**Background**

Survey crews map roads, power lines and pipelines with cameras and laser scanners. They need a six-rotor drone that travels in an ordinary car, flies one section of the route at a time, and gets a fresh battery between sections. It will be sold and serviced by specialist dealers, at 100 aircraft a year.

**Goals**

- Carry a payload of up to 6 kg on its standard 1/4-20 UNC camera thread, supply it with 12 V at 2 A, and record its shutter times.
- Hover for at least 10 minutes at 14 kg, with a fifth of the charge left.
- Lift at least 1.6 times the take-off weight at full power.
- Fix its position by RTK satellite navigation.
- Come apart by hand into pieces that each fit a 600 mm cube, and go together with no loose cables to connect.
- Let a dealer change a motor or its controller with hand tools and no soldering.
- Let the crew make all six rotors dead by hand while the battery is connected. One electrical fault in that safeguard may stop no more than one rotor in flight.

**Constraints**

- Wheelbase 1200 mm, measured between opposite rotor axes.
- Take-off mass 14 kg at most; 8 kg ready to fly without payload.
- Room under the mount for a payload 250 mm long, wide and tall, which must not touch the ground in a landing.
- Survive a landing at 1 m/s with full payload, and one foot skidding under the whole take-off weight.
- IP54.
- The maker is a small aircraft workshop that assembles by hand. It cannot mould or cut carbon composite sheet.

# The design

**Fourteen kilograms on six rotors**

The take-off weight is 137 N, so each rotor carries 23 N in hover and must reach 37 N for the 1.6 margin. On a 1200 mm circle, neighbouring axes stand 600 mm apart. I take 560 mm propellers, which leaves 40 mm between tips.

I estimate 0.6 N m at 3570 rpm in hover, and 1.15 N m at 4900 rpm for 43 N. A thrust stand must confirm both. Hover then takes 0.6 × 374 rad/s = 224 W a shaft, or 1.35 kW in all. With three quarters of the battery's power reaching the shafts, that is about 80 A at 22.2 V. A six-cell, 22 Ah pack gives 22 × 0.8 / 80 h, or 13 minutes. Propellers of 450 mm would need about 560/450 = 1.24 times the power and leave 10.6 minutes, which is gone if the aircraft comes out a kilogram heavy.

The motor drives the propeller directly. At 300 rpm/V it gives 0.032 N m/A, so hover needs 19 A. It is rated for 0.8 N m steadily, and the controller's 45 A limit gives 1.4 N m against the 1.15 needed. Thrust pulls the shaft upward; an end screw and brass washer pass it to the lower of two 8 × 16 × 5 mm bearings, whose outer ring bears on a shoulder. A wave spring preloads the pair.

The controller sits under its motor, in the propeller's wash, with a thermal pad against the aluminium deck. In the hub it would have to send three phase leads through every arm joint; here two supply leads and a thin signal lead are enough.

**Getting it into a car**

Folding arms keep their wires unbroken, so I try them first. A hinge 205 mm from the centre lets an arm swing at most 120° sideways before it meets the next root. The motor axis is then still 342 mm out, and the bundle is over 680 mm across. Folded downward, legs 358 mm long would collide in the middle. So the arms unplug.

Each arm ends in a plug that slides 36 mm into a bored socket. A key keeps the motor upright, and a knurled M34 union nut pulls the joint home by hand. Connector halves inside plug and socket join power, signals and the side arms' aerial leads in the same movement. The key lies on top in anticlockwise arms and underneath in clockwise ones, so an arm held upright cannot enter a socket of the wrong hand.

The arm is bought carbon tube, 28 × 26 mm and 324 mm long, at 43 g. Aluminium of the same section would weigh 74 g, or 190 g more over six arms, and I have no mass to spare.

**Landing decides the frame**

Each rubber foot gives 35 N/mm, and I expect the frame to give as much again, so a leg yields at 17.5 N/mm and six at 105 N/mm. At 1 m/s, √(105,000 × 14) = 1,210 N, or about 200 N a foot. With the weight's share I take 230 N.

The legs stand 491 mm out, clear of the payload. A landing therefore bends the arm with 230 N × 0.240 m = 55 N m where the tube leaves its plug, against 15 N m at full thrust. A foot that skids under the whole weight at 0.6 friction pulls with 82 N; outward along the arm, that makes 137 × 0.240 + 82 × 0.376 = 64 N m. The tube's section modulus is 553 mm³, so it sees 115 MPa there. Beside the leg 33 N m gives 60 MPa, which the holes for the saddle pins at least triple. On the 14 × 12 mm leg the pull gives 82 × 322 / 124 = 213 MPa where it leaves its socket. I have no strength for either roll-wrapped tube yet; the supplier's figure and a bending test must show that they hold.

In the hub, the arm's moment at the socket's outer flange is 230 × 0.312 = 72 N m. One plate carrying that over the socket's 31 mm width at 350 MPa would have to be 6.3 mm thick. Two plates 36 mm apart take it as push and pull, and I draw them 1.2 mm thick below and 1.5 mm above. Since we cannot cut carbon sheet, they are 7075-T6, laser-cut. I estimate 350 MPa in the lower plate in a full landing, against a yield near 500; that is a thin margin. The upper plate should buckle only at about 170 N m an arm. The skid puts 74 N m on a single arm, and its stress in the plates has still to be worked out.

**Hanging the payload**

The payload plate hangs beside the four diagonal sockets, so it does not load the middle of the thin lower plate. At each corner two polyurethane springs of 10 N/mm, one above the plate and one below, are each nipped by 4 mm. Together the eight give 80 N/mm, so 6.3 kg would swing at about 18 Hz and 2.3 kg at about 30 Hz. I expect the plates' own give to lower that to some 15 and 25 Hz, well below the rotors' 50 to 82 Hz. A heavy scanner is isolated well and a light camera less so.

In the landing the payload sinks 9 to 11 mm of the 16 available, with 600 to 650 N. I size the 10 mm thick aluminium cross for 700 N: 175 N on a 112 mm lever gives about 150 MPa where an arm leaves the bridge. A bought quick release carries the 1/4-20 screw.

**Rain, power and two stop buttons**

A white ASA cover encloses battery and radios and lifts off after two thumb screws. Foam seals its skirt and arm openings, and a gasketed pan closes the belly. The motors are ventilated, so I let water through the bell and make the motor's base a closed lid over the controller, with an O-ring under its rim. The controller's room breathes through a membrane. The RTK aerial stands on a 70 mm ground plane under the plastic roof, above the other electronics.

The distribution board gives each arm a 60 A fuse; the peak is 215 A, or 36 A an arm. It also makes 5 V and 12 V, and feeds two latching buttons under the tail. Two poles in one button would share its latch and one plug on the board, and if either let go in flight all six rotors would stop. So each button has its own latch, plug and feed, and both feed every arm's enable lead through separate diodes and resistors. Either button alone keeps all six turning, and a shorted arm lead stops only its own rotor. To make the rotors dead, the crew releases both and sees the position lamps go dark. Before a flight it presses each button alone and looks for six lit lamps, because a dead feed would otherwise stay hidden behind the other. Then it presses both and feels that both stay in: with one left out the lamps look the same, but a single fault could stop all six rotors. Arm wiring runs inside the tubes.

**Making a hundred a year**

The cover and pan are vacuum-formed, which suits 100 large shells a year and asks for leaning sides and rounded creases. Sockets, plugs, nuts and bells are turned, and motor seats milled. Blades number 1,200 a year in two hands, enough for two injection moulds in glass-filled nylon. Odd brackets are printed. Bearings, stators, magnets, tubes, contacts, battery and avionics are bought.

Motors, arms and upper deck are built on the bench. Sockets and distribution board go onto the lower plate first, and every board lead is plugged in while it lies open; then the deck closes the hub, and the arms plug in after that. For service, the controller comes down with its pad and bares the four motor screws. Its phases plug in, and its supply is screwed on.

**Check against the brief**

- Payload thread and 12 V supply: met; the 3 A converter feeds the radio's 0.5 A and the payload's 2 A.
- Shutter times: the line is fitted and the times go to the RTK receiver; that they are stored there is to be tested.
- Hover: 13 minutes by calculation; to be tested.
- Lift: 258 / 137 = 1.9 times; to be tested.
- RTK: fitted; accuracy to be tested.
- Packing: met. An arm with its leg, blades folded, is about 451 × 435 mm; the hub with its video aerial is 485 mm wide. The rear nuts can only be reached with the cover off.
- No loose cables: met at the arms. The battery and the payload each still have a lead to plug in, and the buyer must be asked whether that is allowed.
- No soldering for a motor or controller: met.
- Rotors dead by hand: met, by releasing both buttons. One open or shorted lead stops one rotor at most, and with both pressed a latch or plug that lets go stops none, to be proved by fault tests.
- Wheelbase: met, 1200 mm.
- Mass: missed. Rotors and blades 1.2 kg, fixed drives 1.5, arms and legs 1.1, hub and covers 1.4, avionics 0.6, payload mount 0.3 and battery 2.5 make 8.6 kg, and wiring brings about 9.0. At 14 kg the payload is therefore 5 kg, not the 6 asked for. With 6 kg the aircraft weighs 15 kg; the drives would still hover it at about 0.65 N m, but it is over the limit. Before release the aircraft must lose that kilogram outside the battery, whose three minutes in hand cover my guess of the hover power, or the buyer must accept 9 kg without payload and 5 kg of payload. Where that kilogram can come from has still to be worked out, and the model still carries it.
- Payload room: met standing, with 283 mm of height and the aerial's fork 169 mm from the middle, against 125. At the bottom of the landing about 257 mm is left. Those 7 mm to spare hang on a guessed stiffness, so clearance isn't shown; a drop test must prove it, or the legs must grow.
- Landing and skid: to be tested, lower plate first.
- IP54: to be tested.

Endurance is the other compromise. Even without payload I expect less than half an hour, and there is no room under the cover for a second pack. Long routes need spare batteries.

design.py (build123d, millimetres) builds the pieces and their assembly, and ends with product, the parts list, where each made piece names the folder of its shop programs. Its other words: bodies: what moves as one, the first standing still; joins: how the copies of a body hold; joints: a tree, each at 0 in the pose drawn; stops: copies that meet at the end of a range; cables: drawn only; order: each copy with the way it comes from, and how far; show: about six seconds of the product at work; carries: the load of its use; yearly: how many are made in a year; spec: the ratings, loads, sizes and flows of such a product; drives: what moves each axis; tools: tool points with their payload; balances: it walks, flies, swims or balances. Part 1 of 4:

FILE: design.py
"""Six-rotor survey drone, 1200 mm wheelbase. The nose points to -y; heights of pieces count from the arms' axis."""

import math
from functools import cache

from build123d import *


# ---- Layout
ARM_Z = 376  # arm axis above the floor
MOTOR_R = 600
ARM_COUNT = 6
BEARINGS = [k * 360 // ARM_COUNT for k in range(ARM_COUNT)]  # even arms turn anticlockwise from above, odd ones clockwise
PROP_ANGLES = [84, 148, 24, 93, 147, 29]
LEG_R = 491
STUB_R = 367

# ---- Screw holes: pitch, tap drill, clearance
PITCH = {3: 0.5, 4: 0.7}
TAP_DRILL = {3: 2.5, 4: 3.3}
CLEAR = {3: 3.4, 4: 4.5}
CLOSE, SINK_D, SPOT_FACE_D = 3.2, 6.72, 6  # for M3: close clearance, ISO 10642 countersink, seat of a head
CLINCH_HOLE, CLINCH_FLOOR = 4.2, 5  # for an M3 clinch nut, and what a unit's screw clamps over it
CLINCH = {3: (CLINCH_HOLE, 6.3, 1.5), 4: (5.4, 7.9, 2)}  # hole, outside, height; the hardened stainless kind, for sheet to 90 HRB
PIN_D, PIN_HOLE = 2.5, 2.55  # ISO 2338 dowel pins, set with adhesive
SLIP, BOND, PRESS = 0.05, 0.25, 0.03  # on the diameter: play of spigots, gap for adhesive, interference of the motor shaft

# ---- Cover
WALL = 1.2
RIM_Z = -21
# Plan outlines of the flanks: height, lean from upright, and the half outline from nose to tail
FLANKS = [
    (-30, 3, [(0, -237), (30, -226), (68, -197), (107, -150), (135, -89), (147, -18), (142, 55), (131, 125), (111, 176), (62, 226), (0, 243)]),
    (15, 10, [(0, -229), (27, -219), (62, -190), (99, -144), (127, -86), (140, -18), (137, 55), (128, 124), (109, 173), (60, 222), (0, 239)]),
    (55, 26, [(0, -210), (22, -202), (48, -175), (78, -135), (108, -80), (127, -15), (127, 55), (123, 121), (106, 167), (57, 216), (0, 233)]),
    (98, 48, [(0, -170), (14, -163), (30, -143), (48, -112), (70, -66), (92, -10), (102, 52), (103, 112), (90, 152), (48, 196), (0, 212)]),
]
ROOF = [(-201, -40), (-199, -20), (-196, 0), (-186, 24), (-165, 46), (-130, 65), (-92, 78), (-30, 87), (50, 91), (130, 91), (200, 85), (280, 68)]  # y, z
CROWN, CROWN_X = 22, 165  # the roof falls so far at that distance from the middle
CREASE_R = 14
FAIRING = [(100, 70, 58), (140, 50, 48), (175, 33, 34), (204, 23, 23), (230, 19, 19)]  # radius, half width, height
FAIRING_END = 204
FAIRING_SHIFT = [0, 20, 20, 0, 0, 0]  # the rear pair stands further out
FAIRING_BLEND = [16, 6, 6, 16, 7, 7]
FAIRING_CUT = 54  # width of the trim across a fairing's end
HULL_FLOOR = -27  # the forming tool's base
PAD_Y, PAD_FRONT, PAD_REAR, PAD_H = (58, 172), 36, 52, 3  # raised pad: ends, half widths, height
SLOT_W, SLOT_H, SLOT_TILT, SLOT_AT = 86, 25, 22, (0, -186, 25)  # nose slot; SLOT_AT is the middle of its top edge
WINDOW_LAP = 3.5
LUGS = {"nose": (-176, -1), "tail": (220, 1)}  # thumb screw's y, and the way to the wall
LUG_W, LUG_Z, LUG_FOOT_W, INSERT_L = 50, (-14, -5), 14, 6
PEG_X, PEG_D, PEG_TIP, PEG_L, PEG_PLAY = 18, 9, 2.5, 8, (0.4, 2.4)  # finds its hole from 3 aside; the tail's hole is a slot
THUMB_L, THUMB_WAIST = 16, 3  # the waist runs free in a clinch nut, so that the loosened screw stays in the plate

# ---- Hub: two aluminium plates with the sockets between them
HUB_HALF = 18
PLATE_T, UPPER_T = 1.2, 1.5  # a landing at 1 m/s brings 350 MPa in the lower plate and 55 N m an arm; the upper plate buckles at 170
LOWER_OUTLINE = [(60, -195), (72, -184), (83, -184), (118, -164), (114, -130), (130, -90), (138, -46), (175, -30), (201, -20), (201, 20), (175, 30), (138, 46),
                 (130, 100), (122, 145), (122, 163), (80, 187), (80, 204), (50, 227), (18, 237)]
TONGUE = [(138, 22), (185, 16)]  # upper plate over each socket: radius, half width
NOSE_DECK, TAIL_DECK = [(46, -143)], [(44, 150), (34, 180), (19, 206)]
SEAL_T, SEAL_LAP, SEAL_SQUEEZE, SEAL_NIP, SEAL_NOTCH = 3, 5, 1.1, 0.3, 22
CHEEK_T, HORN_Y, HORN_L = 8, (9, 21.5), 28  # foam beside each rear nut, and the lower plate's horns that carry it
LOWER_WINDOWS = [((0, 0), (70, 56, 14)), *(((side * x, y), size) for side in (-1, 1) for x, y, size in ((64, -2, (36, 34, 10)), (36, 68, (36, 24, 10))))]  # over the pan
BAY_Y, BAY_W, BAY_END_W, BAY_TAPER = (-97, 122), 128, 100, 31  # battery opening
BUFFER_W, BUFFER_T, BUFFER_Z, BUFFER_SCREW, BUFFER_EAR_W = 84, 3, (-10, 14), (28, 13), 12  # end stops on the opening's edges
SIDE_PILLARS = [(x, y) for x in (-104, 104) for y in (-66, 66)]
NOSE_PILLARS, TAIL_PILLARS = ([(side * BUFFER_SCREW[0], edge + way * BUFFER_SCREW[1]) for side in (-1, 1)] for edge, way in zip(BAY_Y, (-1, 1)))
PILLARS = SIDE_PILLARS + NOSE_PILLARS + TAIL_PILLARS
WIRE_HOLE, GROMMET_D, GROMMET_BORE, GROMMET_LIP = 14, 18, 10, 2
GROMMET_NECK = (13.8, 3)  # the lower plate's grommets have one lip; their neck's diameter and length
SIDE_WAYS = [(-76, 36), (76, 36)]  # leads go down to the autopilot here
REAR_WAY, COMPASS_WAY, COAX_WAY, FORK_WAY_D = (0, 84), (0, 174), 113, 10
LOWER_WAYS, UPPER_WAYS = [*SIDE_WAYS, REAR_WAY], [*SIDE_WAYS, COMPASS_WAY, (COAX_WAY, 0), (-COAX_WAY, 0)]

# ---- Arm root
TUBE_D, TUBE_WALL = 28, 1
SOCKET_X = (141, 221)
SOCKET_FLANGES, SOCKET_FLANGE_D, SOCKET_FLANGE_T, SOCKET_W = (144, 179), 48, 6, 31
SOCKET_D, SOCKET_WAIST, SOCKET_WAY, SOCKET_BORE, SOCKET_DEEP = 28.6, 26.2, 24, 26, 38
SOCKET_SCREW_Y, SOCKET_TAP, SOCKET_DRILL = 12, 6, 7.5
NUT_THREAD, NUT_PITCH, THREAD_L = 34, 1.5, 11
NUT_X, NUT_D, NUT_LIP, NUT_RELIEF = (205, 229), 38, 4, 6
KNURL_X = (206, 219)
O_RING, O_GROOVE_D, O_GROOVE_W = 1.5, 30.4, 2  # squeezed by a fifth on the tube, it keeps the nut from shaking loose
PLUG_L, PLUG_FLANGE_D, PLUG_FLANGE_T, SPIGOT_L = 36, 31.6, 4, 26
PLUG_WAY, PLUG_WAIST, PLUG_WAIST_X = 23.5, 18.5, (203, 223)  # the bore narrows under the key
KEY_W, KEY_L, KEY_DEEP, KEY_AT, KEY_SLOT = 5, 16, 3, 8.5, 17.2  # DIN 6885 A; its middle stands KEY_AT behind the socket's face
TUBE_X = (SOCKET_X[1] + PLUG_FLANGE_T, 549)
SPIGOT_D = TUBE_D - 2 * TUBE_WALL - BOND
NUT_BORE, RELIEF_D, KEY_WAY, KEY_Z = TUBE_D + 0.3, NUT_THREAD + 0.4, KEY_W + SLIP, (SOCKET_BORE - SLIP) / 2 - KEY_DEEP
COAX_HOLE = 6
ROOT_PIN_X, ROOT_PIN_L = 232, 4  # two pins clock the plug to the tube, on the level where bending is least
# The connector halves mate as the plug goes home: the key clocks them, the cup centres the floating hub half, and then the contacts slide in
LINK_BACK, LINK_FLANGE_T, LINK_NOSE_D, LINK_NOSE_L, LINK_CUP_L, LINK_LUG = 8, 1.5, 19.6, 9, 15, (2, 4)
LINK_FLOAT, LINK_LEAD_IN, LINK_WELL_D, LINK_RECESS, LINK_PITCH = 0.3, 0.8, 19, 0.5, 5.5  # the float is each way; the seats stray by 0.1
LINK_SEAT, PLUG_TIP = SOCKET_X[1] - SOCKET_DEEP, SOCKET_X[1] - PLUG_L
LINK_NOSE, LINK_FLOOR = LINK_SEAT + LINK_FLANGE_T + LINK_NOSE_L, PLUG_TIP + LINK_NOSE_L
SET_SCREW_L = 8
# Standard sliding contacts (3.5 mm bullet, size 20, size 12 coaxial): pin's diameter and length, body's diameter, its length behind the pin and as a socket, hole for the lead
CONTACTS = {"power": (3.5, 6, 4.5, 5, 8, 3.6), "signal": (1, 5, 2.2, 5, 8, 1.7), "coax": (2.4, 5, 3.8, 11, 16, 3.9)}
GLUE_GAP = 0.1  # on the diameter, round contacts and insulators

# ---- Motor seat, about the motor's axis
POD_D, POD_Z = 72, (-12, 5)
DECK_T, POD_WALL, ROOM_CORNER = 2.5, 1.5, 7.5
DECK_POCKET, HOOD_POCKET = (29.5, 9, 86, 1), (18, 10.5)  # radius, width, arc and depth; width and top
COVER_T, COVER_IN, GASKET_T, GASKET_W, VENT_HOLE, VENT_PATCH = 0.8, 0.2, 1.5, 4, 3, (10, 0.3)
SLEEVE_D, SLEEVE_END, NECK_X, NECK_W, HOOD_BLEND = 30.6, -88, -48, 35, 7.5
SLEEVE_BORE, ROOM_D, ROOM_END = TUBE_D + 0.15, POD_D - 2 * POD_WALL, NECK_X + POD_WALL  # the bore takes the tube at its largest
KEEL_W, KEEL_Z, KEEL_END = 12, -23, -66
SLIT_W, SLIT_END = 2.5, -64
CLAMP_SCREWS, CLAMP_SCREW_Z, CLAMP_SEAT_Y = (-82, -72), -18.5, 5
CROSS_X, CROSS_HOLE, CROSS_L = -60, 3.1, 4  # the bright screw on the sleeve ends in the tube's wall, clear of the leads
CREST_W, CREST_Z = 6, TUBE_D / 2 - TUBE_WALL + CROSS_L  # a low flat gives it a seat and its thread
WAY_D, WAY_Z = 11, -5.5
BUNG_D, BUNG_X, BUNG_POWER, BUNG_SIGNAL_Z = WAY_D + 0.8, (ROOM_END - 4, ROOM_END), (2.3, WAY_Z + 1), WAY_Z - 2.6  # its ends, and y and z of the leads in it
POWER_D, PHASE_D, SIGNAL_D, GRIP = 3.4, 2.6, 2, 0.3  # leads
LENS_W, LENS_H, LENS_NOTCH = 12, 8, 12.2
PILOT_D, MOTOR_PCD = 20, 32
# Speed controller: it plugs onto the motor's three pins, and the supply's lugs are screwed to it from below
ESC_D, ESC_FLAT, BOARD_T, STANDOFF_L, BOSS_D = 66, 29.8, 1.6, 12, 7  # the flat passes the lamp lens
PAD_D, PAD_BORE, PAD_T, PAD_FREE = 46, 14, 2, 2.5
STANDOFF_AF, STANDOFF_STUD = 5.5, 6
ESC_R, ESC_ANGLES = 27.5, (90, 210, 330)
PHASE_Y, PHASE_PITCH, PHASE_BLOCK, PHASE_BRIM, PHASE_PLAY = -23.5, 10, (7, 8), 1, 0.6  # the block's width and height; its play in the deck
ESC_POWER, ESC_SIGNAL = [(-21.5, -4.6), (-21.5, 4.6)], (-12.4, 11)  # plus, then minus
TERMINAL, TERMINAL_SPIGOT = (6.5, 4), (4, 1.4)  # diameter and length
LUG_PALM, LUG_REACH, LUG_BARREL = (6, 0.8), 11, (4.2, 5)  # DIN 46234 3-2.5
ESC_TOP = POD_Z[1] - DECK_T - PAD_T
ESC_FACE, PHASE_Z = ESC_TOP - BOARD_T, ESC_TOP + 1
COVER_TOP, TERMINAL_Z = ESC_FACE - STANDOFF_L, ESC_FACE - TERMINAL[1]

# ---- Motor 6010
MOTOR_D = 67
BASE_D, BASE_T, BASE_HUB_D, BASE_HUB_Z, BASE_LOBE = 66, 1.6, 27, 10.5, 7
BASE_RING, BASE_REBATE = (63, 1), 0.75  # an O-ring under the rim, squeezed by a quarter, runs round every hole in the deck
POST_D, POST_TOP, STATOR_SEAT_D = 22, 30, 26
BALL_BEARING = (8, 16, 5)  # 688 with rubber seals: bore, outside, width
BEARING_SEAT = BALL_BEARING[1] - 0.01  # the lower ring's light press, made with retaining compound because the warm base grows away from it
FLOATING_SEAT = BALL_BEARING[1] + 0.02  # the upper ring slides, and a wave spring under it preloads both bearings with 20 N
PRELOAD_OD, PRELOAD_ID, PRELOAD_T, PRELOAD_HIGH = 15.6, 12.8, 0.2, 0.9  # 1.9 high when free
INNER_RING_D, LOW_BEARING_Z = 10.6, 7
POST_BORE, SHOULDER_D, SHOULDER_RELIEF = 11, 14, 0.5  # the bore keeps the spacer in line for the shaft; the shoulder touches the outer ring only
BEARING_Z = (LOW_BEARING_Z, POST_TOP - BALL_BEARING[2])
STATOR_D, STACK_Z, SLOTS, POLES, END_TURN = 60, (14.5, 24.5), 24, 28, 3
RING_Z, RING_BORE, AIR_GAP = (9, 28), 64, 0.3
BELL_RIM_Z, BELL_CEILING, BELL_BOSS_D, BELL_TOP, BELL_SPIGOT = 31, 32.5, 26, 38, 2
# The bell's section as radius and height: inside from the middle, spigot from its end, top from the rim
BELL_INSIDE = [(20, BELL_CEILING), (STATOR_D / 2, BELL_RIM_Z - 0.5), (STATOR_D / 2, RING_Z[1] - BELL_SPIGOT)]
BELL_OUTSIDE = [((RING_BORE - SLIP) / 2 - 0.4, RING_Z[1] - BELL_SPIGOT), ((RING_BORE - SLIP) / 2, RING_Z[1] - BELL_SPIGOT + 0.4), ((RING_BORE - SLIP) / 2, RING_Z[1]), (MOTOR_D / 2, RING_Z[1])]
BELL_ROOF = [(MOTOR_D / 2, BELL_RIM_Z), (MOTOR_D / 2 - 1.5, BELL_CEILING), (BELL_BOSS_D / 2, BELL_TOP - 2.5), (BELL_BOSS_D / 2, BELL_TOP)]
VENTS, VENT_W, VENT_R = 9, 6, (18.5, 25.5)
SHAFT_HEAD_D, SHAFT_HEAD_T, SHAFT_TAP, SHAFT_DRILL = 11, 2, 8.5, 11
SHAFT_END = LOW_BEARING_Z + 0.3  # it stops inside the bearing, so that the retainer clamps the inner rings
SHIM_D, SHIM_BORE, RETAINER_T, RETAINER_BORE = 10.4, 8.1, 1.5, 4.2

# ---- Folding propeller, 560 across with 200 of pitch
PIVOT_R, PIVOT_D, PIVOT_BORE = 20, 6, 3.1
HOLDER_T, HOLDER_END_R, HOLDER_MID_R, HOLDER_SCREW_Y, BLOCK = 6, 8, 12.5, 8.5, (8, 24)
ROOT_T, ROOT_W, ROOT_L, PTFE_T, CAP_T = 4.3, 20, 8, 1, 3
EYE_T, EYE_BOSS_D, EYE_FACE_D = 8, 11.6, 11.2  # a blade pulls 830 N at 4900 rpm: 37 MPa at the hole's edge, and 20 in hover
EYE_FILLET = 1.5  # round the foot of each boss
SHANK_END, SHANK_W, SHANK_T, SHANK_RISE, SHANK_PITCH = 34, 12, 3, 1, 16  # the root runs out into the wing without a step, and ends inside it
PIVOT_WASHER = (12, 6.4)
WAVE_T, WAVE_GAP = 0.5, 0.7  # the wave washer presses in a gap of 0.5 to 0.9; it is drawn flat
FOLD = (115.5, 121.5)  # a blade folds back and forward until it meets the holder's block
BLOCK_H = EYE_T + 2 * PTFE_T + WAVE_GAP
HOLDER_TOP, HOLDER_RECESS = BELL_TOP + HOLDER_T, SHAFT_HEAD_T + 0.4
# Blade sections: radius, leading edge ahead of the pivot line, chord, pitch angle, thickness
BLADE = [(26, 7, 14, 0, 3.6), (33, 8, 16, 4, 4.2), (43, 10, 27, 15, 4.4), (53, 12, 46, 19, 4.4), (61, 13, 50, 19, 4.3), (80, 13, 46, 17, 4.1),
         (110, 12, 39, 14, 3.7), (160, 11, 32, 11, 3), (220, 9, 24, 8, 2.3), (280, 6, 15, 6, 1.6)]
FOIL = [(1, 0), (0.7, 0.68), (0.35, 1), (0.12, 0.8), (0.03, 0.45)]  # share of the chord, share of the thickness
CAMBER, EDGE_T, BLADE_SECTIONS = 0.04, 0.9, 26

# ---- Legs
LEG_D, LEG_WALL = 14, 1
FOOT_D, FOOT_H = 16, 15  # soft rubber, 35 N/mm: the six feet give as much as the whole frame in a landing
CLAMP_W, CLAMP_H, CLAMP_T, CLAMP_GAP, CLAMP_SPAN, CLAMP_SCREW_Y = 42, 18, 5, 1, 31, 17
SADDLE_PIN_L, SADDLE_PIN_HOLE = 5, 2.6  # a pin in each lower half enters the arm
LEG_FLANGE, LEG_FLANGE_T, LEG_CONE_D, LEG_CONE_L = (39, 42, 4), 4, 28, 10
LEG_BOSS_D, LEG_BOSS_L, LEG_FLOOR = 17, 36, 3  # bonded 33 deep, a leg that skids with 82 N presses 11 MPa on the adhesive
LEG_L = ARM_Z - CLAMP_H - LEG_FLOOR - FOOT_H

# ---- Aerials
STUB_D, STUB_L, STUB_Y, STUB_TOP, STUB_BOSS_D = 20, 85, 24, -14, 25
SMA_BODY, SMA_D, SMA_PITCH, SMA_L = (9, 8), 6.35, 0.706, 6  # SMA socket, 1/4-36 UNS
PIP_BORE, STUB_ROOM = 4, (16, 8)  # the lead turns in the room and passes the pip
FORK_ROOT, FORK_JOINT, FORK_KNEE, FORK_FOOT = (120, -27), (220, -137), (214, -57), (176, -26)
FORK_D, STAY_D = 17, 10
FORK_BORE = 12
FORK_RAIL, FORK_RAIL_T, FORK_EARS, FORK_EAR_W, FORK_SCREW_Y = (105, 186), 7, (128, 162), 12, 13
WHIP_D, WHIP_L, WHIP_LEAN, WHIP_SEAT = 18, 104, 17, 20

# ---- Supply, avionics and payload mount
PDB_APOTHEM, PDB_LIFT, PDB_SCREW_R, PDB_ANGLES = 62, 5, 56, (30, 150, 210, 330)
XT60_R, XT60_PINS, XT60_SIZE = 47, 7.2, (16, 15.5, 8.2)
XT60_BODY, XT60_NOSE, XT60_TAB, XT60_SLOT = (-2.5, 7.65), 7.7, (6, 6.75), (1.7, 0.6)  # XT60PW-F, from its pins
PDB_INLET, INLET_HOLE, PDB_SIGNAL, XT60_HOLE = (7, -54), 4.2, (38, -2.5), 2.7
PDB_AUTOPILOT, PDB_PAYLOAD, PDB_RADIO, PDB_LAMP, PDB_STOP = (0, 58), (0, 47), (38, 22), (38, -22), (6, 29)  # the stop switches' plugs stand on both sides
PDB_TOP = -HUB_HALF + PDB_LIFT + BOARD_T
BATTERY, BATTERY_Y = (92, 205, 65), 12.5
TRAY_LIFT, TRAY_W, TRAY_L, TRAY_T, TRAY_WINDOW, FOAM_T = 20, 100, 215, 4, (60, 160, 12), 2
TRAY_POSTS = [(side * x, y) for x, y in ((36, -86), (43, 113)) for side in (-1, 1)]  # under the pack's corners, near the sockets and the end pillars
STRAP_W, STRAP_T, STRAP_Y = 20, 1.5, (-35, 58)
TRAY_Z = -HUB_HALF + TRAY_LIFT
BATTERY_Z = TRAY_Z + TRAY_T + FOAM_T
INLET_Y, INLET_BODY, INLET_SCREW_X = -121, (30, 14), 21
INLET_H, INLET_PLUG_H, INLET_DEEP, MAIN_LEAD_D = 30, 28, 12, 6.5  # the socket stands on the lower plate, and the plug reaches through the upper one
STOP_AT, STOP_THREAD, STOP_HEAD, STOP_BUTTON, STOP_TRAVEL = [(-45, 200), (45, 200)], (12, 0.75, 12), (14, 1.5), (9, 2.8), 1.5  # two stop switches under the tail
STOP_DEPTH, STOP_TAB_L, STOP_NUT, STOP_PANEL = 18, 5, (14, 3), 2
STOP_TABS = [(-2.5, 0), (2.5, 0)]  # one pole
# Cased units on the upper plate: middle, size, and half the distance between their two screws
UNITS = {"radio": ((80, -20), (44, 66, 15), (0, 25)), "rtk": ((-80, -20), (44, 66, 15), (0, 25)),
         "receiver": ((-76, 68), (26, 36, 13), (0, 12)), "compass": ((0, 196), (34, 20, 11), (11, 0))}
LAMP_Y, LAMP_SIZE, LAMP_SCREW_X = -158, (56, 12, 38), 20
GNSS_Y, GNSS_LIFT, GNSS_D, GNSS_H, GNSS_SCREW_X, PLANE_D, PLANE_T, PLANE_POST_R = 160, 40, 50, 18, 15, 70, 1, 30
PLANE_ANGLES = (30, 150, 270)
PILOT_SIZE, PILOT_EARS, PILOT_EAR_W, PILOT_EAR_T = (64, 72, 18), [(x, y) for x in (-22, 22) for y in (-42, 42)], 13, 1.5
# Hollow silicone balls: diameter, height as fitted, corner radius, wall
PILOT_BALL, PILOT_NECK = (14, 12, 4, 0.8), 6  # 30 Shore A, 0.3 N/mm each: 70 g swing at 20 Hz, under the rotors' 50 to 82
PAN_TOP, PAN_BOTTOM, PAN_FLANGE, PAN_DEPTH = (176, 160, 60), (160, 144, 52), (201, 185, 72.5), 36  # width, length, corner radius
PAN_Y, PAN_WALL, PAN_SCREW_OUT = 18, 1.5, 7.5
PAN_GAP, PAN_GASKET_T, PAN_GASKET_IN = 1, 1.5, 2
LIMITER_D, LIMITER_HEAD = 5, (8, 1)  # metal limiters take the screws' force past the plastic, and stop the gasket's squeeze at a third
PAN_LEAN = math.degrees(math.atan((PAN_TOP[1] - PAN_BOTTOM[1]) / 2 / (PAN_DEPTH - PAN_WALL)))
# The payload hangs right beside the four diagonal sockets, on pairs of springs: 2 to 6 kg swing at 25 to 15 Hz, and a landing at 1 m/s takes 9 mm and 650 N
PAYLOAD_POSTS = [(x, y) for x in (-91, 91) for y in (-99, 99)]
DAMPER_D, DAMPER_BORE, DAMPER_H, DAMPER_HOLE = 25, 10, 21, 14  # 25 high when free, and solid at 5
DAMPER_WASHER_D, DAMPER_WASHER_T, POST_L = 24, 2, 25
DAMPER_SLEEVE_D, DAMPER_SLEEVE_END, DAMPER_WAIST, DAMPER_SLEEVE_BORE = DAMPER_BORE - 0.2, 10, 6, 4.2
PAYLOAD_T, PAYLOAD_ARM_W, PAYLOAD_BRIDGE_W, PAYLOAD_EYE_D = 10, (8, 4.5), 16, 10  # the arms' width at root and tip: 150 MPa at 700 N
RELEASE, RELEASE_SCREW_X = (62, 50, 16), 20
CAMERA_D, CAMERA_PITCH, CAMERA_L = 6.35, 1.27, 4.5  # ISO 1222 camera screw, 1/4-20 UNC
PAYLOAD_PLUG, PANEL_HOLE = (19, 19), 12.2  # x and depth in the pan's rear wall, clear of any payload
FORMED_WALL = 1.55  # what forming leaves of the 2 mm sheet under the socket's nut
GX_THREAD, GX_FLANGE, GX_INSIDE, GX_FRONT, GX_BACK, GX_CUP, GX_PC, GX_PIN, GX_NUT = 12, 15, 9.6, 9.5, 6.5, 3.5, 5.4, 0.9, (14, 2)  # GX12 socket
UNDER = -HUB_HALF - PLATE_T
OVER = HUB_HALF + UPPER_T
POST_TOP_Z = UNDER - DAMPER_H - DAMPER_WASHER_T
PAYLOAD_Z = POST_TOP_Z - POST_L - PAYLOAD_T

UP = (Align.CENTER, Align.CENTER, Align.MIN)
DOWN = (Align.CENTER, Align.CENTER, Align.MAX)


def polar(radius, angle):
    return radius * math.cos(math.radians(angle)), radius * math.sin(math.radians(angle))


def turned(x, y, angle):
    point = Vector(x, y).rotate(Axis.Z, angle)
    return point.X, point.Y


def both_sides(half):
    """A closed outline from its +x half."""
    return half + [(-x, y) for x, y in reversed(half) if x]


def tangent(point, radius, side):
    """Where a line from the point touches a circle about the origin."""
    return polar(radius, math.degrees(math.atan2(point[1], point[0]) + side * math.acos(radius / math.hypot(*point))))


def tapped_hole(size, tap_depth, drill_depth):
    Hole(TAP_DRILL[size] / 2, drill_depth)
    Hole(size / 2, tap_depth)


def outer_circles(edges, radius):
    return edges.filter_by(GeomType.CIRCLE).filter_by(lambda edge: abs(edge.radius - radius) < 1e-3)


SOCKET_SCREWS = [(x, y) for x in SOCKET_FLANGES for y in (-SOCKET_SCREW_Y, SOCKET_SCREW_Y)]
HUB_SCREWS = [turned(x, y, bearing) for bearing in BEARINGS for x, y in SOCKET_SCREWS]
MOTOR_SCREWS = [polar(MOTOR_PCD / 2, 45 + 90 * k) for k in range(4)]
ESC_SCREWS = [polar(ESC_R, angle) for angle in ESC_ANGLES]
PHASES = [(k * PHASE_PITCH, PHASE_Y) for k in (-1, 0, 1)]
DECK_POCKETS = [angle + 60 for angle in ESC_ANGLES]
BUNG_HOLES = [*((side * BUNG_POWER[0], BUNG_POWER[1] - WAY_Z, POWER_D - GRIP) for side in (-1, 1)), (0, BUNG_SIGNAL_Z - WAY_Z, SIGNAL_D - GRIP)]
HOLDER_SCREWS = [(0, -HOLDER_SCREW_Y), (0, HOLDER_SCREW_Y)]
PIVOTS = [(PIVOT_R, 0), (-PIVOT_R, 0)]
LEG_SCREWS = [(x, y) for x in (-CLAMP_SPAN / 2, CLAMP_SPAN / 2) for y in (-CLAMP_SCREW_Y, CLAMP_SCREW_Y)]
PDB_SCREWS = [polar(PDB_SCREW_R, angle) for angle in PDB_ANGLES]
PLANE_POSTS = [polar(PLANE_POST_R, angle) for angle in PLANE_ANGLES]
UNIT_SCREWS = [(x + side * dx, y + side * dy) for (x, y), _, (dx, dy) in UNITS.values() for side in (-1, 1)]
INLET_SCREWS = [(side * INLET_SCREW_X, INLET_Y) for side in (-1, 1)]
AERIAL_POSTS = [(x, GNSS_Y + y) for x, y in PLANE_POSTS]
FORK_SCREWS = [(x, y) for x in FORK_EARS for y in (-FORK_SCREW_Y, FORK_SCREW_Y)]
GX_PINS = [(0, 0), *(polar(GX_PC / 2, 126 + 72 * k) for k in range(5))]
LAMP_SCREWS = [(side * LAMP_SCREW_X, LAMP_Y) for side in (-1, 1)]
THUMB_SCREWS = [(0, y) for y, _ in LUGS.values()]
SADDLES = [(side * CLAMP_SPAN / 2, 0) for side in (-1, 1)]
XT60_TABS = [(XT60_TAB[0], side * XT60_TAB[1]) for side in (-1, 1)]
RELEASE_SCREWS = [(side * RELEASE_SCREW_X, 0) for side in (-1, 1)]
PAN_CORNER = [half / 2 - PAN_TOP[2] + out for half, out in zip(PAN_TOP, polar(PAN_TOP[2] + PAN_SCREW_OUT, 45))]
PAN_SCREWS = [(side * x, y) for side in (-1, 1) for x, y in ((PAN_TOP[0] / 2 + PAN_SCREW_OUT, 0), (0, side * (PAN_TOP[1] / 2 + PAN_SCREW_OUT)), PAN_CORNER, (PAN_CORNER[0], -PAN_CORNER[1]))]
PAN_NUTS = [(x, PAN_Y + y) for x, y in PAN_SCREWS]
SHORT_ARMS, LONG_ARMS = ([k for k, shift in enumerate(FAIRING_SHIFT) if bool(shift) == long] for long in (False, True))  # by their fairings
REAR_MOUTH = FAIRING_END + max(FAIRING_SHIFT)
# y and z of the contacts: plus and minus; throttle, earth and run; the aerial's, whose hole is potted shut in the four plain arms
LINK_CONTACTS = {"power": [(-LINK_PITCH, 0), (LINK_PITCH, 0)], "signal": [(-2, -LINK_PITCH), (2, -LINK_PITCH), (0, LINK_PITCH)], "coax": [(0, 0)]}


# ======== Cover and belly

def inset(points, by, closed=False):
    """The points moved to the left of their run."""
    run, moved = [Vector(p) for p in points], []
    for k, point in enumerate(run):
        way = Vector()
        if closed or k > 0:
            way += (point - run[k - 1]).normalized()
        if closed or k < len(run) - 1:
            way += (run[(k + 1) % len(run)] - point).normalized()
        way = way.normalized()
        moved.append((point.X - way.Y * by, point.Y + way.X * by))
    return moved


def flank_body(wall):
    rings = []
    for z, lean, half in FLANKS:
        across, down = polar(wall, lean)
        points = [Vector(x, y, z - down) for x, y in inset(both_sides(half), across, closed=True)]
        rings.append(Wire([Edge.make_spline(points, periodic=True, parameters=list(range(len(points) + 1)))]))
    return Solid.make_loft(rings)


def roof_body(wall):
    profiles = []
    for x in (-CROWN_X, 0, CROWN_X):
        points = [Vector(x, y, z - CROWN * (x / CROWN_X) ** 2) for y, z in inset(ROOF, -wall)]
        under = Wire.make_polygon([points[-1], (x, points[-1].Y, -80), (x, points[0].Y, -80), points[0]], close=False)
        profiles.append(Wire([Edge.make_spline(points), *under.edges()]))
    return Solid.make_loft(profiles)


def fairing_body(wall):
    arches = []
    for radius, half, high in FAIRING:
        half, high = half - 1.08 * wall, high - 1.1 * wall
        side = [(half + 2.8, HULL_FLOOR - 2), (half + 1.4, HULL_FLOOR / 2), (half, 0), (0.93 * half, 0.45 * high), (0.62 * half, 0.85 * high), (0, high)]
        points = [Vector(radius, y, z) for y, z in both_sides(side)]
        arches.append(Wire([Edge.make_spline(points, parameters=list(range(len(points)))), Edge.make_line(points[-1], points[0])]))
    return Solid.make_loft(arches)


def pad_body(wall):
    """The U-shaped pad over the satellite aerial: sloping sides up to a raised copy of the roof."""
    (front, rear), rings = PAD_Y, []
    half = [(0, front), (PAD_FRONT - 14, front + 2), (PAD_FRONT + 3, front + 22), (PAD_REAR - 4, (front + rear) / 2 + 6), (PAD_REAR - 2, rear - 14), (PAD_REAR - 20, rear - 1), (0, rear)]
    for z, slope in ((84, -5), (97, 7)):
        points = [Vector(x, y, z - 0.7 * wall) for x, y in inset(both_sides(half), slope + 0.7 * wall, closed=True)]
        rings.append(Wire([Edge.make_spline(points, periodic=True, parameters=list(range(len(points) + 1)))]))
    return Solid.make_loft(rings) & roof_body(wall - PAD_H)


def junction(edges, bearing):
    """The edge along which the fairing of that arm leaves the flank."""
    def is_junction(edge):
        along, across = turned((edge @ 0.5).X, (edge @ 0.5).Y, -bearing)
        return 100 < edge.length < 400 and 10 < (edge @ 0.5).Z < 70 and 100 < along < FAIRING_END + 4 and abs(across) < 20
    return edges.filter_by(is_junction)


@cache
def hull(wall):
    """The cover's outside, or with a wall its inside, as a solid with untrimmed fairings."""
    flanks, roof, fairing, pad = flank_body(wall), roof_body(wall), fairing_body(wall), pad_body(wall)
    fairings = [Rot(0, 0, bearing) * Pos(shift, 0, 0) * fairing for bearing, shift in zip(BEARINGS, FAIRING_SHIFT)]
    with BuildPart() as body:
        add(flanks)
        add(roof, mode=Mode.INTERSECT)
        fillet(body.edges().sort_by(SortBy.LENGTH).filter_by(lambda edge: edge.bounding_box().max.Z > 0), CREASE_R - wall)
        add([*fairings, pad])
        split(bisect_by=Plane.XY.offset(HULL_FLOOR))
        for blend in sorted(set(FAIRING_BLEND), reverse=True):
            fillet([edge for bearing, r in zip(BEARINGS, FAIRING_BLEND) if r == blend for edge in junction(body.edges(), bearing)], blend + wall)
    return body.part


SLOT_PLANE = Plane(SLOT_AT, x_dir=(1, 0, 0), z_dir=(0, *polar(1, 180 - SLOT_TILT)))


def slot_outline(grow=0.0):
    """Straight along the top, with round lower corners."""
    with BuildSketch() as slot:
        Polygon(*both_sides([(SLOT_W / 2 - 9, -SLOT_H), (SLOT_W / 2 + 1, 0)]), align=None)
        fillet(slot.vertices().group_by(Axis.Y)[0], 20)
        fillet(slot.vertices().group_by(Axis.Y)[-1], 3.5)
        if grow:
            offset(amount=grow)
    return slot.sketch


def fairing_trims(ends):
    with BuildSketch() as trims:
        for bearing, end in zip(BEARINGS, ends):
            with Locations(Rot(0, 0, bearing) * Pos(end, 0)):
                Rectangle(40, FAIRING_CUT, align=(Align.MIN, Align.CENTER))
    return trims.sketch


def make_cover():
    outside, inside = hull(0), hull(WALL)
    trims, slot = fairing_trims([FAIRING_END + shift for shift in FAIRING_SHIFT]), SLOT_PLANE * slot_outline()
    with BuildPart() as cover:
        add(outside)
        split(bisect_by=Plane.XY.offset(RIM_Z))
        extrude(trims, amount=40, both=True, mode=Mode.SUBTRACT)
        add(inside, mode=Mode.SUBTRACT)
        extrude(slot, amount=8, both=True, mode=Mode.SUBTRACT)
    return cover.part


def make_nose_window():
    plug, flange = SLOT_PLANE * slot_outline(-0.3), SLOT_PLANE * slot_outline(WINDOW_LAP)
    face, seat, back = roof_body(0.4), roof_body(WALL + 0.15), roof_body(WALL + 2)
    with BuildPart() as window:
        extrude(flange, amount=12, both=True)
        add(seat, mode=Mode.INTERSECT)
        extrude(plug, amount=12, both=True)
        add(face, mode=Mode.INTERSECT)
        add(back, mode=Mode.SUBTRACT)
    return window.part


def make_lug(name):
    """A block bonded inside the cover. Its peg finds a hole in the lower plate, and the thumb screw draws its foot down."""
    y, way = LUGS[name]
    inside = Pos(0, -way * 0.1, 0) * hull(WALL)
    with BuildPart() as lug:
        with BuildSketch(Plane.XY.offset(LUG_Z[0])) as plan:
            Polygon((-9, y - way * 8), (LUG_W / 2 + 1, y - way * 8), (LUG_W / 2 + 1, y + way * 30), (-LUG_W / 2, y + way * 30), (-LUG_W / 2, y + way * 12), align=None)
            fillet(plan.vertices(), 4)
        extrude(amount=LUG_Z[1] - LUG_Z[0], dir=(0, 0, 1))
        add(inside, mode=Mode.INTERSECT)
        with BuildSketch(Plane.XY.offset(-HUB_HALF)):
            with Locations((PEG_X / 2, y)):
                SlotCenterToCenter(PEG_X, LUG_FOOT_W)
        extrude(amount=LUG_Z[0] + HUB_HALF)
        with Locations((PEG_X, y, -HUB_HALF)):
            Cylinder(PEG_D / 2, PLATE_T, align=DOWN)
        with Locations((PEG_X, y, UNDER)):
            Cone(PEG_TIP / 2, PEG_D / 2, PEG_L - PLATE_T, align=DOWN)
        with Locations((0, y, LUG_Z[1])):
            CounterBoreHole(CLEAR[4] / 2, 2.5, INSERT_L)  # for an M4 heat-set insert
    return lug.part


def make_nose_lug():
    return make_lug("nose")


def make_tail_lug():
    return make_lug("tail")


def lower_outline(grow=0.0):
    with BuildSketch() as outline:
        Polygon(*both_sides(LOWER_OUTLINE), align=None)
        if grow:
            offset(amount=grow, kind=Kind.INTERSECTION)
        fillet(outline.vertices(), 4)
    return outline.sketch


def make_cover_seal():
    """Foam band on the lower plate's edge; the cover's skirt presses its free lip in by about 30%."""
    inner, trims = lower_outline(-SEAL_LAP), fairing_trims([FAIRING_END + shift - (CHEEK_T if shift else SEAL_T) + SEAL_NIP for shift in FAIRING_SHIFT])
    reach = Pos(0, 0, HUB_HALF - SEAL_T) * section(hull(WALL - SEAL_SQUEEZE), Plane.XY.offset(SEAL_T - HUB_HALF))
    with BuildSketch() as band:
        add(reach)
        add([inner, trims], mode=Mode.SUBTRACT)
        with PolarLocations(NUT_X[0] - SEAL_NIP, ARM_COUNT):  # under the rear fairings it closes round the nuts
            Rectangle(40, SEAL_NOTCH, align=(Align.MIN, Align.CENTER), mode=Mode.SUBTRACT)
    with BuildPart() as seal:
        extrude(band.sketch.faces().sort_by(SortBy.AREA)[-1], amount=SEAL_T, dir=(0, 0, 1))
    return seal.part


def collar_outline(bore, bottom):
    """Foam that fills a fairing's mouth round the arm."""
    mouth = Plane.YZ.offset(FAIRING_END)
    arch = mouth.to_local_coords(section(fairing_body(WALL - SEAL_SQUEEZE), mouth))
    with BuildSketch() as outline:
        add(arch)
        split(bisect_by=Plane.ZX.offset(bottom))
        Circle(bore / 2, mode=Mode.SUBTRACT)
    return outline.sketch


def make_socket_collar():
    outline = collar_outline(SOCKET_D - 2.6, RIM_Z)
    with BuildPart() as collar:
        extrude(outline, amount=SEAL_T, dir=(0, 0, 1))
    return collar.part


def make_nut_collar():
    """An open arch, bonded into a rear fairing. It ends at the nut's widest, where it lands on the cheeks, and so lifts straight off with the cover."""
    outline = collar_outline(NUT_D - 2 * SEAL_NIP, 0)
    with BuildPart() as collar:
        extrude(outline, amount=SEAL_T, dir=(0, 0, 1))
    return collar.part


def make_nut_cheek():
    """Stands on a horn of the lower plate and fills the mouth beside the nut's lower half; the fairing's flared skirt slides down over it."""
    outline = collar_outline(NUT_D - 2 * SEAL_NIP, -HUB_HALF)
    with BuildPart() as cheek:
        with BuildSketch():
            add(outline)
            with Locations((HORN_Y[0], 2 * SEAL_NIP)):
                Rectangle(NUT_D, NUT_D, align=(Align.MIN, Align.MAX), mode=Mode.INTERSECT)
        extrude(amount=CHEEK_T / 2, both=True)
    return cheek.part


def pan_body(wall):
    """The belly pan upside down on its flange, as a solid."""
    with BuildPart() as body:
        for z, (width, length, corner) in ((PAN_WALL, PAN_TOP), (PAN_DEPTH, PAN_BOTTOM)):
            with BuildSketch(Plane.XY.offset(z - wall)):
                RectangleRounded(width - 1.6 * wall, length - 1.6 * wall, corner - 0.8 * wall)
        loft()
        fillet(body.edges().group_by(Axis.Z)[-1], 7 - wall)
        with Locations((0, 0, PAN_WALL - wall)):
            Box(PAN_FLANGE[0] + 20, PAN_FLANGE[1] + 20, 5, align=DOWN)
        fillet(body.faces().filter_by(Plane.XY).sort_by(Axis.Z)[1].inner_wires()[0].edges(), 2.5 + wall)
    return body.part


PLUG_SEAT = Plane((PAYLOAD_PLUG[0], (PAYLOAD_PLUG[1] - PAN_WALL) * math.tan(math.radians(PAN_LEAN)) - PAN_TOP[1] / 2, PAYLOAD_PLUG[1]), x_dir=(1, 0, 0), z_dir=(0, *polar(1, 180 - PAN_LEAN)))


def make_belly_pan():
    outside, inside = pan_body(0), pan_body(PAN_WALL)
    with BuildPart() as pan:
        with BuildSketch():
            RectangleRounded(*PAN_FLANGE)
            with Locations(*PAN_SCREWS):
                Circle(LIMITER_D / 2, mode=Mode.SUBTRACT)
        extrude(amount=PAN_DEPTH + 1)
        add(outside, mode=Mode.INTERSECT)
        add(inside, mode=Mode.SUBTRACT)
        with Locations(PLUG_SEAT):
            Cylinder(PANEL_HOLE / 2, 4 * PAN_WALL, mode=Mode.SUBTRACT)
    return pan.part


def make_pan_gasket():
    """Self-adhesive closed-cell foam on the pan's flange."""
    width, length, corner = PAN_TOP
    with BuildPart() as gasket:
        with BuildSketch():
            RectangleRounded(*PAN_FLANGE)
            RectangleRounded(width + 2 * PAN_GASKET_IN, length + 2 * PAN_GASKET_IN, corner + PAN_GASKET_IN, mode=Mode.SUBTRACT)
            with Locations(*PAN_SCREWS):
                Circle(LIMITER_D / 2 + 0.2, mode=Mode.SUBTRACT)
        extrude(amount=PAN_GASKET_T)
    return gasket.part


# ======== Hub plates

LOWER_HOLES = HUB_SCREWS + PILLARS + TRAY_POSTS + LAMP_SCREWS
UPPER_HOLES = HUB_SCREWS + PILLARS + AERIAL_POSTS


def make_lower_plate():
    outline = lower_outline()
    with BuildPart() as plate:
        with BuildSketch():
            add(outline)
            for k in LONG_ARMS:
                with Locations(Rot(0, 0, BEARINGS[k])), Locations(*[(REAR_MOUTH - HORN_L / 2, side * sum(HORN_Y) / 2) for side in (-1, 1)]):
                    RectangleRounded(HORN_L, HORN_Y[1] - HORN_Y[0], 2)
            for middle, size in LOWER_WINDOWS:
                with Locations(middle):
                    RectangleRounded(*size, mode=Mode.SUBTRACT)
            with Locations((PEG_X, LUGS["nose"][0])):
                Circle((PEG_D + PEG_PLAY[0]) / 2, mode=Mode.SUBTRACT)
            with Locations((PEG_X, LUGS["tail"][0])):
                SlotOverall(PEG_D + PEG_PLAY[1], PEG_D + PEG_PLAY[0], rotation=90, mode=Mode.SUBTRACT)
        extrude(amount=PLATE_T)
        for places, diameter in ((LOWER_HOLES, CLEAR[3]), (PDB_SCREWS + FORK_SCREWS + PAN_NUTS + INLET_SCREWS, CLINCH_HOLE), (THUMB_SCREWS, CLINCH[4][0]), (PILOT_EARS, PILOT_NECK),
                                 (PAYLOAD_POSTS, DAMPER_HOLE), (LOWER_WAYS, WIRE_HOLE), ([(COAX_WAY, 0)], FORK_WAY_D), (STOP_AT, PANEL_HOLE)):
            with Locations(*places):
                Hole(diameter / 2)
    return plate.part


def make_upper_plate():
    tongue = [(r, -half) for r, half in TONGUE] + TONGUE[::-1]
    half = NOSE_DECK + [turned(x, y, bearing) for bearing in (-60, 0, 60) for x, y in tongue][1:-1] + TAIL_DECK
    bay = [(BAY_END_W / 2, BAY_Y[0]), (BAY_W / 2, BAY_Y[0] + BAY_TAPER), (BAY_W / 2, BAY_Y[1] - BAY_TAPER), (BAY_END_W / 2, BAY_Y[1])]
    with BuildPart() as plate:
        with BuildSketch() as plan:
            Polygon(*both_sides(half), align=None)
            Polygon(*both_sides(bay), align=None, mode=Mode.SUBTRACT)
            fillet(plan.vertices(), 6)
            with Locations((0, INLET_Y)):
                RectangleRounded(INLET_BODY[0] + 2, INLET_BODY[1] + 2, 4, mode=Mode.SUBTRACT)
        extrude(amount=UPPER_T)
        with Locations(*UPPER_HOLES):
            Hole(CLEAR[3] / 2)
        with Locations(*UNIT_SCREWS):
            Hole(CLINCH_HOLE / 2)
        with Locations(*UPPER_WAYS):
            Hole(WIRE_HOLE / 2)
    return plate.part


def make_battery_tray():
    with BuildPart() as tray:
        with BuildSketch() as plan:
            with Locations((0, BATTERY_Y)):
                Rectangle(TRAY_W, TRAY_L)
            with Locations(*[(side * (BATTERY[0] / 2 + 5), y) for side in (-1, 1) for y in STRAP_Y]):
                Rectangle(10, STRAP_W + 6, mode=Mode.SUBTRACT)  # the straps lie in these notches
            fillet(plan.vertices(), 1.8)
            with Locations((0, BATTERY_Y)):
                RectangleRounded(*TRAY_WINDOW, mode=Mode.SUBTRACT)
        extrude(amount=TRAY_T)
        with Locations(*[(x, y, TRAY_T) for x, y in TRAY_POSTS]):
            CounterSinkHole(CLEAR[3] / 2, SINK_D / 2, counter_sink_angle=90)
    return tray.part


def make_battery_pad():
    with BuildPart() as pad:
        with BuildSketch():
            with Locations((0, BATTERY_Y)):
                RectangleRounded(BATTERY[0] - 6, BATTERY[1] - 8, 8)
        extrude(amount=FOAM_T)
    return pad.part


def make_battery_buffer():
    """Stops the pack lengthwise: its wall covers an end of the opening and bears on the plate's edge; the pack lies toward +y."""
    x, back = BUFFER_SCREW
    with BuildPart() as buffer:
        with Locations((0, 0, BUFFER_Z[0])):
            Box(BUFFER_W, BUFFER_T, BUFFER_Z[1] - BUFFER_Z[0], align=(Align.CENTER, Align.MIN, Align.MIN))
        fillet(buffer.edges().filter_by(Axis.Y), 3)
        with BuildSketch():
            with Locations((-x, 0), (x, 0)):
                SlotCenterToCenter(2 * back, BUFFER_EAR_W, rotation=90)
            split(bisect_by=Plane.XZ)
        extrude(amount=BUFFER_T)
        with Locations((-x, -back), (x, -back)):
            Hole(CLEAR[3] / 2)
    return buffer.part


def make_buffer_pad():
    with BuildPart() as pad:
        with BuildSketch():
            RectangleRounded(BUFFER_W, BUFFER_Z[1] - BUFFER_Z[0], 3)
        extrude(amount=SEAL_T)
    return pad.part


def make_ground_plane():
    with BuildPart() as plane:
        Cylinder(PLANE_D / 2, PLANE_T, align=UP)
        Hole(5)
        with Locations(*PLANE_POSTS, (GNSS_SCREW_X, 0), (-GNSS_SCREW_X, 0)):
            Hole(CLEAR[3] / 2)
    return plane.part


def make_payload_plate():
    """A cross of deep, narrow arms, each running straight from a screw of the clamp to a post."""
    root, tip = PAYLOAD_ARM_W
    with BuildPart() as plate:
        with BuildSketch() as plan:
            Rectangle(2 * RELEASE_SCREW_X + root, PAYLOAD_BRIDGE_W)
            for post in PAYLOAD_POSTS:
                start = Vector(math.copysign(RELEASE_SCREW_X, post[0]), 0)
                run = Vector(post) - start
                with Locations(Pos(start) * Rot(0, 0, math.degrees(math.atan2(run.Y, run.X)))):
                    Polygon((0, -root / 2), (run.length, -tip / 2), (run.length, tip / 2), (0, root / 2), align=None)
            with Locations(*PAYLOAD_POSTS):
                Circle(PAYLOAD_EYE_D / 2)
            fillet(plan.vertices().filter_by(lambda v: abs(v.Y) < PAYLOAD_POSTS[-1][1]), 4)
        extrude(amount=PAYLOAD_T)
        with Locations(*PAYLOAD_POSTS, *RELEASE_SCREWS):
            Hole(CLEAR[4] / 2)
    return plate.part

def make_distribution_board():
    with BuildPart() as board:
        with BuildSketch() as plan:
            RegularPolygon(PDB_APOTHEM, 6, major_radius=False, rotation=30)
            fillet(plan.vertices(), 8)
            with PolarLocations(XT60_R, ARM_COUNT), Locations(*XT60_TABS):
                SlotOverall(*XT60_SLOT, mode=Mode.SUBTRACT)
        extrude(amount=BOARD_T)
        with Locations(*PDB_SCREWS):
            Hole(CLOSE / 2)
        with Locations(*[turned(XT60_R, side * XT60_PINS / 2, bearing) for bearing in BEARINGS for side in (-1, 1)]):
            Hole(XT60_HOLE / 2)
        with Locations(*both_sides([PDB_INLET])):
            Hole(INLET_HOLE / 2)
    return board.part


# ======== Arm; these pieces lie along x, which counts from the hub's centre

def along_x(start, end, diameter, mode=Mode.ADD):
    with Locations(Plane.YZ.offset(start)):
        Cylinder(diameter / 2, end - start, align=UP, mode=mode)


def make_arm_socket():
    inner, face = SOCKET_X
    with BuildPart() as socket:
        along_x(inner, SOCKET_FLANGES[1], SOCKET_WAIST)
        along_x(SOCKET_FLANGES[1], face, SOCKET_D)
        along_x(face - THREAD_L, face, NUT_THREAD)
        chamfer(outer_circles(socket.edges(), NUT_THREAD / 2).sort_by(Axis.X)[-1], 1)
        for x in SOCKET_FLANGES:
            with BuildSketch(Plane.YZ.offset(x)):  # turned round, then milled flat for the plates
                Circle(SOCKET_FLANGE_D / 2)
                Rectangle(SOCKET_W, 2 * HUB_HALF, mode=Mode.INTERSECT)
            extrude(amount=SOCKET_FLANGE_T / 2, both=True)
        along_x(inner, face, SOCKET_WAY, Mode.SUBTRACT)
        along_x(LINK_SEAT, face, SOCKET_BORE, Mode.SUBTRACT)
        chamfer(outer_circles(socket.edges(), SOCKET_BORE / 2).sort_by(Axis.X)[-1], 0.5)
        for turn in (0, 180):
            with Locations(Rot(turn, 0, 0) * Pos(0, 0, HUB_HALF)), Locations(*SOCKET_SCREWS):
                tapped_hole(3, SOCKET_TAP, SOCKET_DRILL)
        with Locations((SOCKET_FLANGES[1], 0, 0)):  # for the connector's set screw
            Cylinder(1.5, HUB_HALF, align=UP, mode=Mode.SUBTRACT)
        with BuildSketch(Plane.XY.offset(HUB_HALF)):
            with Locations((face, 0)):
                SlotOverall(2 * KEY_SLOT, KEY_WAY)
        extrude(amount=-HUB_HALF / 2, mode=Mode.SUBTRACT)
    return socket.part


def plug_bore():
    """The root plug's bore as x and diameter."""
    (start, end), taper = PLUG_WAIST_X, (PLUG_WAY - PLUG_WAIST) / 2
    return [(PLUG_TIP, PLUG_WAY), (start - taper, PLUG_WAY), (start, PLUG_WAIST), (end, PLUG_WAIST), (end + taper, PLUG_WAY), (TUBE_X[0] + SPIGOT_L, PLUG_WAY)]


def make_root_plug():
    """Slides in the socket with 0.05 of play; the spigot is bonded in the tube with 0.25, and pinned."""
    face, bore = SOCKET_X[1], plug_bore()
    with BuildPart() as plug:
        along_x(PLUG_TIP, face, SOCKET_BORE - SLIP)
        along_x(face, TUBE_X[0], PLUG_FLANGE_D)
        along_x(TUBE_X[0], TUBE_X[0] + SPIGOT_L, SPIGOT_D)
        chamfer([plug.edges().group_by(Axis.X)[end][0] for end in (0, -1)], 0.6)
        with BuildSketch():
            Polygon((bore[0][0], 0), (bore[-1][0], 0), *[(x, d / 2) for x, d in reversed(bore)], align=None)
        revolve(axis=Axis.X, mode=Mode.SUBTRACT)
        with BuildSketch(Plane.XY.offset(KEY_Z)):
            with Locations((face - KEY_AT, 0)):
                SlotOverall(KEY_L, KEY_W)
            with Locations((PLUG_TIP, 0)):  # notch for the connector's lug
                SlotCenterToCenter(2 * LINK_LUG[0], LINK_LUG[1])
        extrude(amount=KEY_W, mode=Mode.SUBTRACT)
        with Locations(Plane.ZX * Pos(0, ROOT_PIN_X)):
            Hole(PIN_HOLE / 2)
    return plug.part


def make_union_nut():
    """Knurled over KNURL_X for the fingers."""
    mouth, back = NUT_X
    with BuildPart() as nut:
        along_x(mouth, back, NUT_D)
        chamfer(nut.edges().sort_by(Axis.X)[-1], 1.5)
        chamfer(nut.edges().sort_by(Axis.X)[0], 0.5)
        along_x(mouth, back, NUT_BORE, Mode.SUBTRACT)
        along_x(mouth, back - NUT_LIP, NUT_THREAD, Mode.SUBTRACT)
        along_x(back - NUT_LIP - NUT_RELIEF, back - NUT_LIP, RELIEF_D, Mode.SUBTRACT)  # thread relief
        along_x(back - (NUT_LIP + O_GROOVE_W) / 2, back - (NUT_LIP - O_GROOVE_W) / 2, O_GROOVE_D, Mode.SUBTRACT)
    return nut.part


def make_tube(coax):
    """Bought: plain carbon tube, cut to length. It is drilled at assembly, in the jig that holds plug, leg and seat in line."""
    with BuildPart() as tube:
        along_x(*TUBE_X, TUBE_D)
        along_x(*TUBE_X, TUBE_D - 2 * TUBE_WALL, Mode.SUBTRACT)
        with Locations((MOTOR_R + CROSS_X, 0, 0)):
            Hole(CROSS_HOLE / 2)
        with Locations(Plane.ZX * Pos(0, ROOT_PIN_X)):
            Hole(PIN_HOLE / 2)
        with Locations((LEG_R, 0)), Locations(*SADDLES):
            Hole(SADDLE_PIN_HOLE / 2)
        if coax:
            with Locations(Plane.ZX * Pos(0, STUB_R, 0)):
                Cylinder(COAX_HOLE / 2, TUBE_D, align=UP, mode=Mode.SUBTRACT)
    return tube.part


def contact_holes(face, depth_of):
    """From the mating face inward: each contact is bonded in its seat, and all but the coaxial one bear on the step to their lead's hole."""
    for kind, points in LINK_CONTACTS.items():
        with Locations(face), Locations(*points):
            CounterBoreHole(CONTACTS[kind][5] / 2, (CONTACTS[kind][2] + GLUE_GAP) / 2, depth_of(CONTACTS[kind]))


def make_hub_connector():
    """Insulator for the socket contacts. It floats between the socket's shoulder and the set screw's tip; the leads are potted in its well."""
    back, face = LINK_SEAT - LINK_BACK, LINK_SEAT + LINK_FLANGE_T
    with BuildPart() as half:
        along_x(back, LINK_SEAT, SOCKET_WAY - 2 * LINK_FLOAT)
        along_x(LINK_SEAT, face, SOCKET_BORE - 2 * LINK_FLOAT)
        along_x(face, LINK_NOSE, LINK_NOSE_D)
        chamfer([half.edges().sort_by(Axis.X)[end] for end in (0, -1)], LINK_LEAD_IN)
        along_x(back, LINK_SEAT, LINK_WELL_D, Mode.SUBTRACT)
        contact_holes(Plane.YZ.offset(LINK_NOSE), lambda contact: LINK_RECESS + contact[4])
        with Locations((SOCKET_FLANGES[1], 0, 0)):
            Cylinder(1.5 + LINK_FLOAT, SOCKET_WAY, align=UP, mode=Mode.SUBTRACT)
    return half.part


def lug_section():
    """The lug's round roots just enter the plug's notch."""
    with BuildSketch() as lug:
        Circle((PLUG_WAY - GLUE_GAP) / 2)
        Rectangle(LINK_LUG[1] - 1, SOCKET_BORE / 2 - 0.4, align=(Align.CENTER, Align.MIN))
        fillet(lug.vertices().group_by(Axis.Y)[-2], 0.8)
    return lug.sketch


def make_arm_connector():
    """Insulator for the pins: a cup round them, bonded into the root plug with its lug in the notch."""
    cup, lug = LINK_NOSE_D + 2 * SLIP, Plane.YZ.offset(PLUG_TIP) * lug_section()
    with BuildPart() as half:
        along_x(PLUG_TIP, PLUG_TIP + LINK_CUP_L, PLUG_WAY - GLUE_GAP)
        extrude(lug, amount=LINK_LUG[0], dir=(1, 0, 0))
        along_x(PLUG_TIP, LINK_FLOOR, cup, Mode.SUBTRACT)
        chamfer(outer_circles(half.edges(), cup / 2).sort_by(Axis.X)[0], LINK_LEAD_IN)
        contact_holes(Plane((LINK_FLOOR, 0, 0), x_dir=(0, -1, 0), z_dir=(-1, 0, 0)), lambda contact: contact[3])
    return half.part


def make_arm_tube():
    return make_tube(coax=False)


def make_side_arm_tube():
    return make_tube(coax=True)


# ======== Drive unit, about the motor's axis

def pod_plan(inset=0.0, corner=0.0):
    """The round pod flares out of the sleeve."""
    left, right = (NECK_X, -NECK_W / 2), (NECK_X, NECK_W / 2)
    with BuildSketch() as plan:
        Circle(POD_D / 2)
        Polygon(left, tangent(left, POD_D / 2, 1), tangent(right, POD_D / 2, -1), right, align=None)
        if inset:
            offset(amount=-inset)
            fillet(plan.vertices().group_by(Axis.X)[0], corner)
    return plan.sketch


def hood_section():
    """The hood over the tube's end is blended into the deck."""
    deck, sleeve = POD_Z[1], sleeve_section()
    with BuildSketch() as arch:
        add(sleeve)
        with Locations((0, deck)):
            Rectangle(POD_D, POD_D, align=(Align.CENTER, Align.MAX))
        fillet(arch.vertices().filter_by(lambda v: abs(v.X) < SLEEVE_D / 2 and abs(v.Y - deck) < 1e-3), HOOD_BLEND)
    return arch.sketch


def sleeve_section():
    """The sleeve has a keel for the clamp screws and a crest for the cross screw."""
    keel, crest = (KEEL_W / 2, KEEL_Z), (CREST_W / 2, CREST_Z)
    with BuildSketch() as sleeve:
        Circle(SLEEVE_D / 2)
        Polygon(*both_sides([keel, tangent(keel, SLEEVE_D / 2, 1), tangent(crest, SLEEVE_D / 2, -1), crest]), align=None)
        fillet(sleeve.vertices().group_by(Axis.Y)[0], 2)
    return sleeve.sketch


def recess_plan():
    """Three bosses under the deck carry the controller."""
    room = pod_plan(POD_WALL, ROOM_CORNER)
    with BuildSketch() as recess:
        add(room)
        with PolarLocations(ESC_R + 2 * BOSS_D, len(ESC_ANGLES), ESC_ANGLES[0]):
            SlotCenterToCenter(4 * BOSS_D, BOSS_D, mode=Mode.SUBTRACT)
        for angle in ESC_ANGLES:
            fillet(recess.vertices().filter_by(lambda v: turned(v.X, v.Y, -angle)[0] > ESC_R + 1 and abs(abs(turned(v.X, v.Y, -angle)[1]) - BOSS_D / 2) < 1e-3), 3.2)
    return recess.sketch


def hood_pocket():
    with BuildSketch() as pocket:
        with Locations((ROOM_END, 0)):
            RectangleRounded(-POD_D / 2 - POD_WALL - ROOM_END, HOOD_POCKET[0], 3.2, align=(Align.MIN, Align.CENTER))
    return pocket.sketch


def phase_slot(grow=0.0):
    """The phase block's outline, so much wider."""
    with BuildSketch() as slot:
        with Locations((0, PHASE_Y)):
            SlotCenterToCenter(2 * PHASE_PITCH, PHASE_BLOCK[0] + grow)
    return slot.sketch
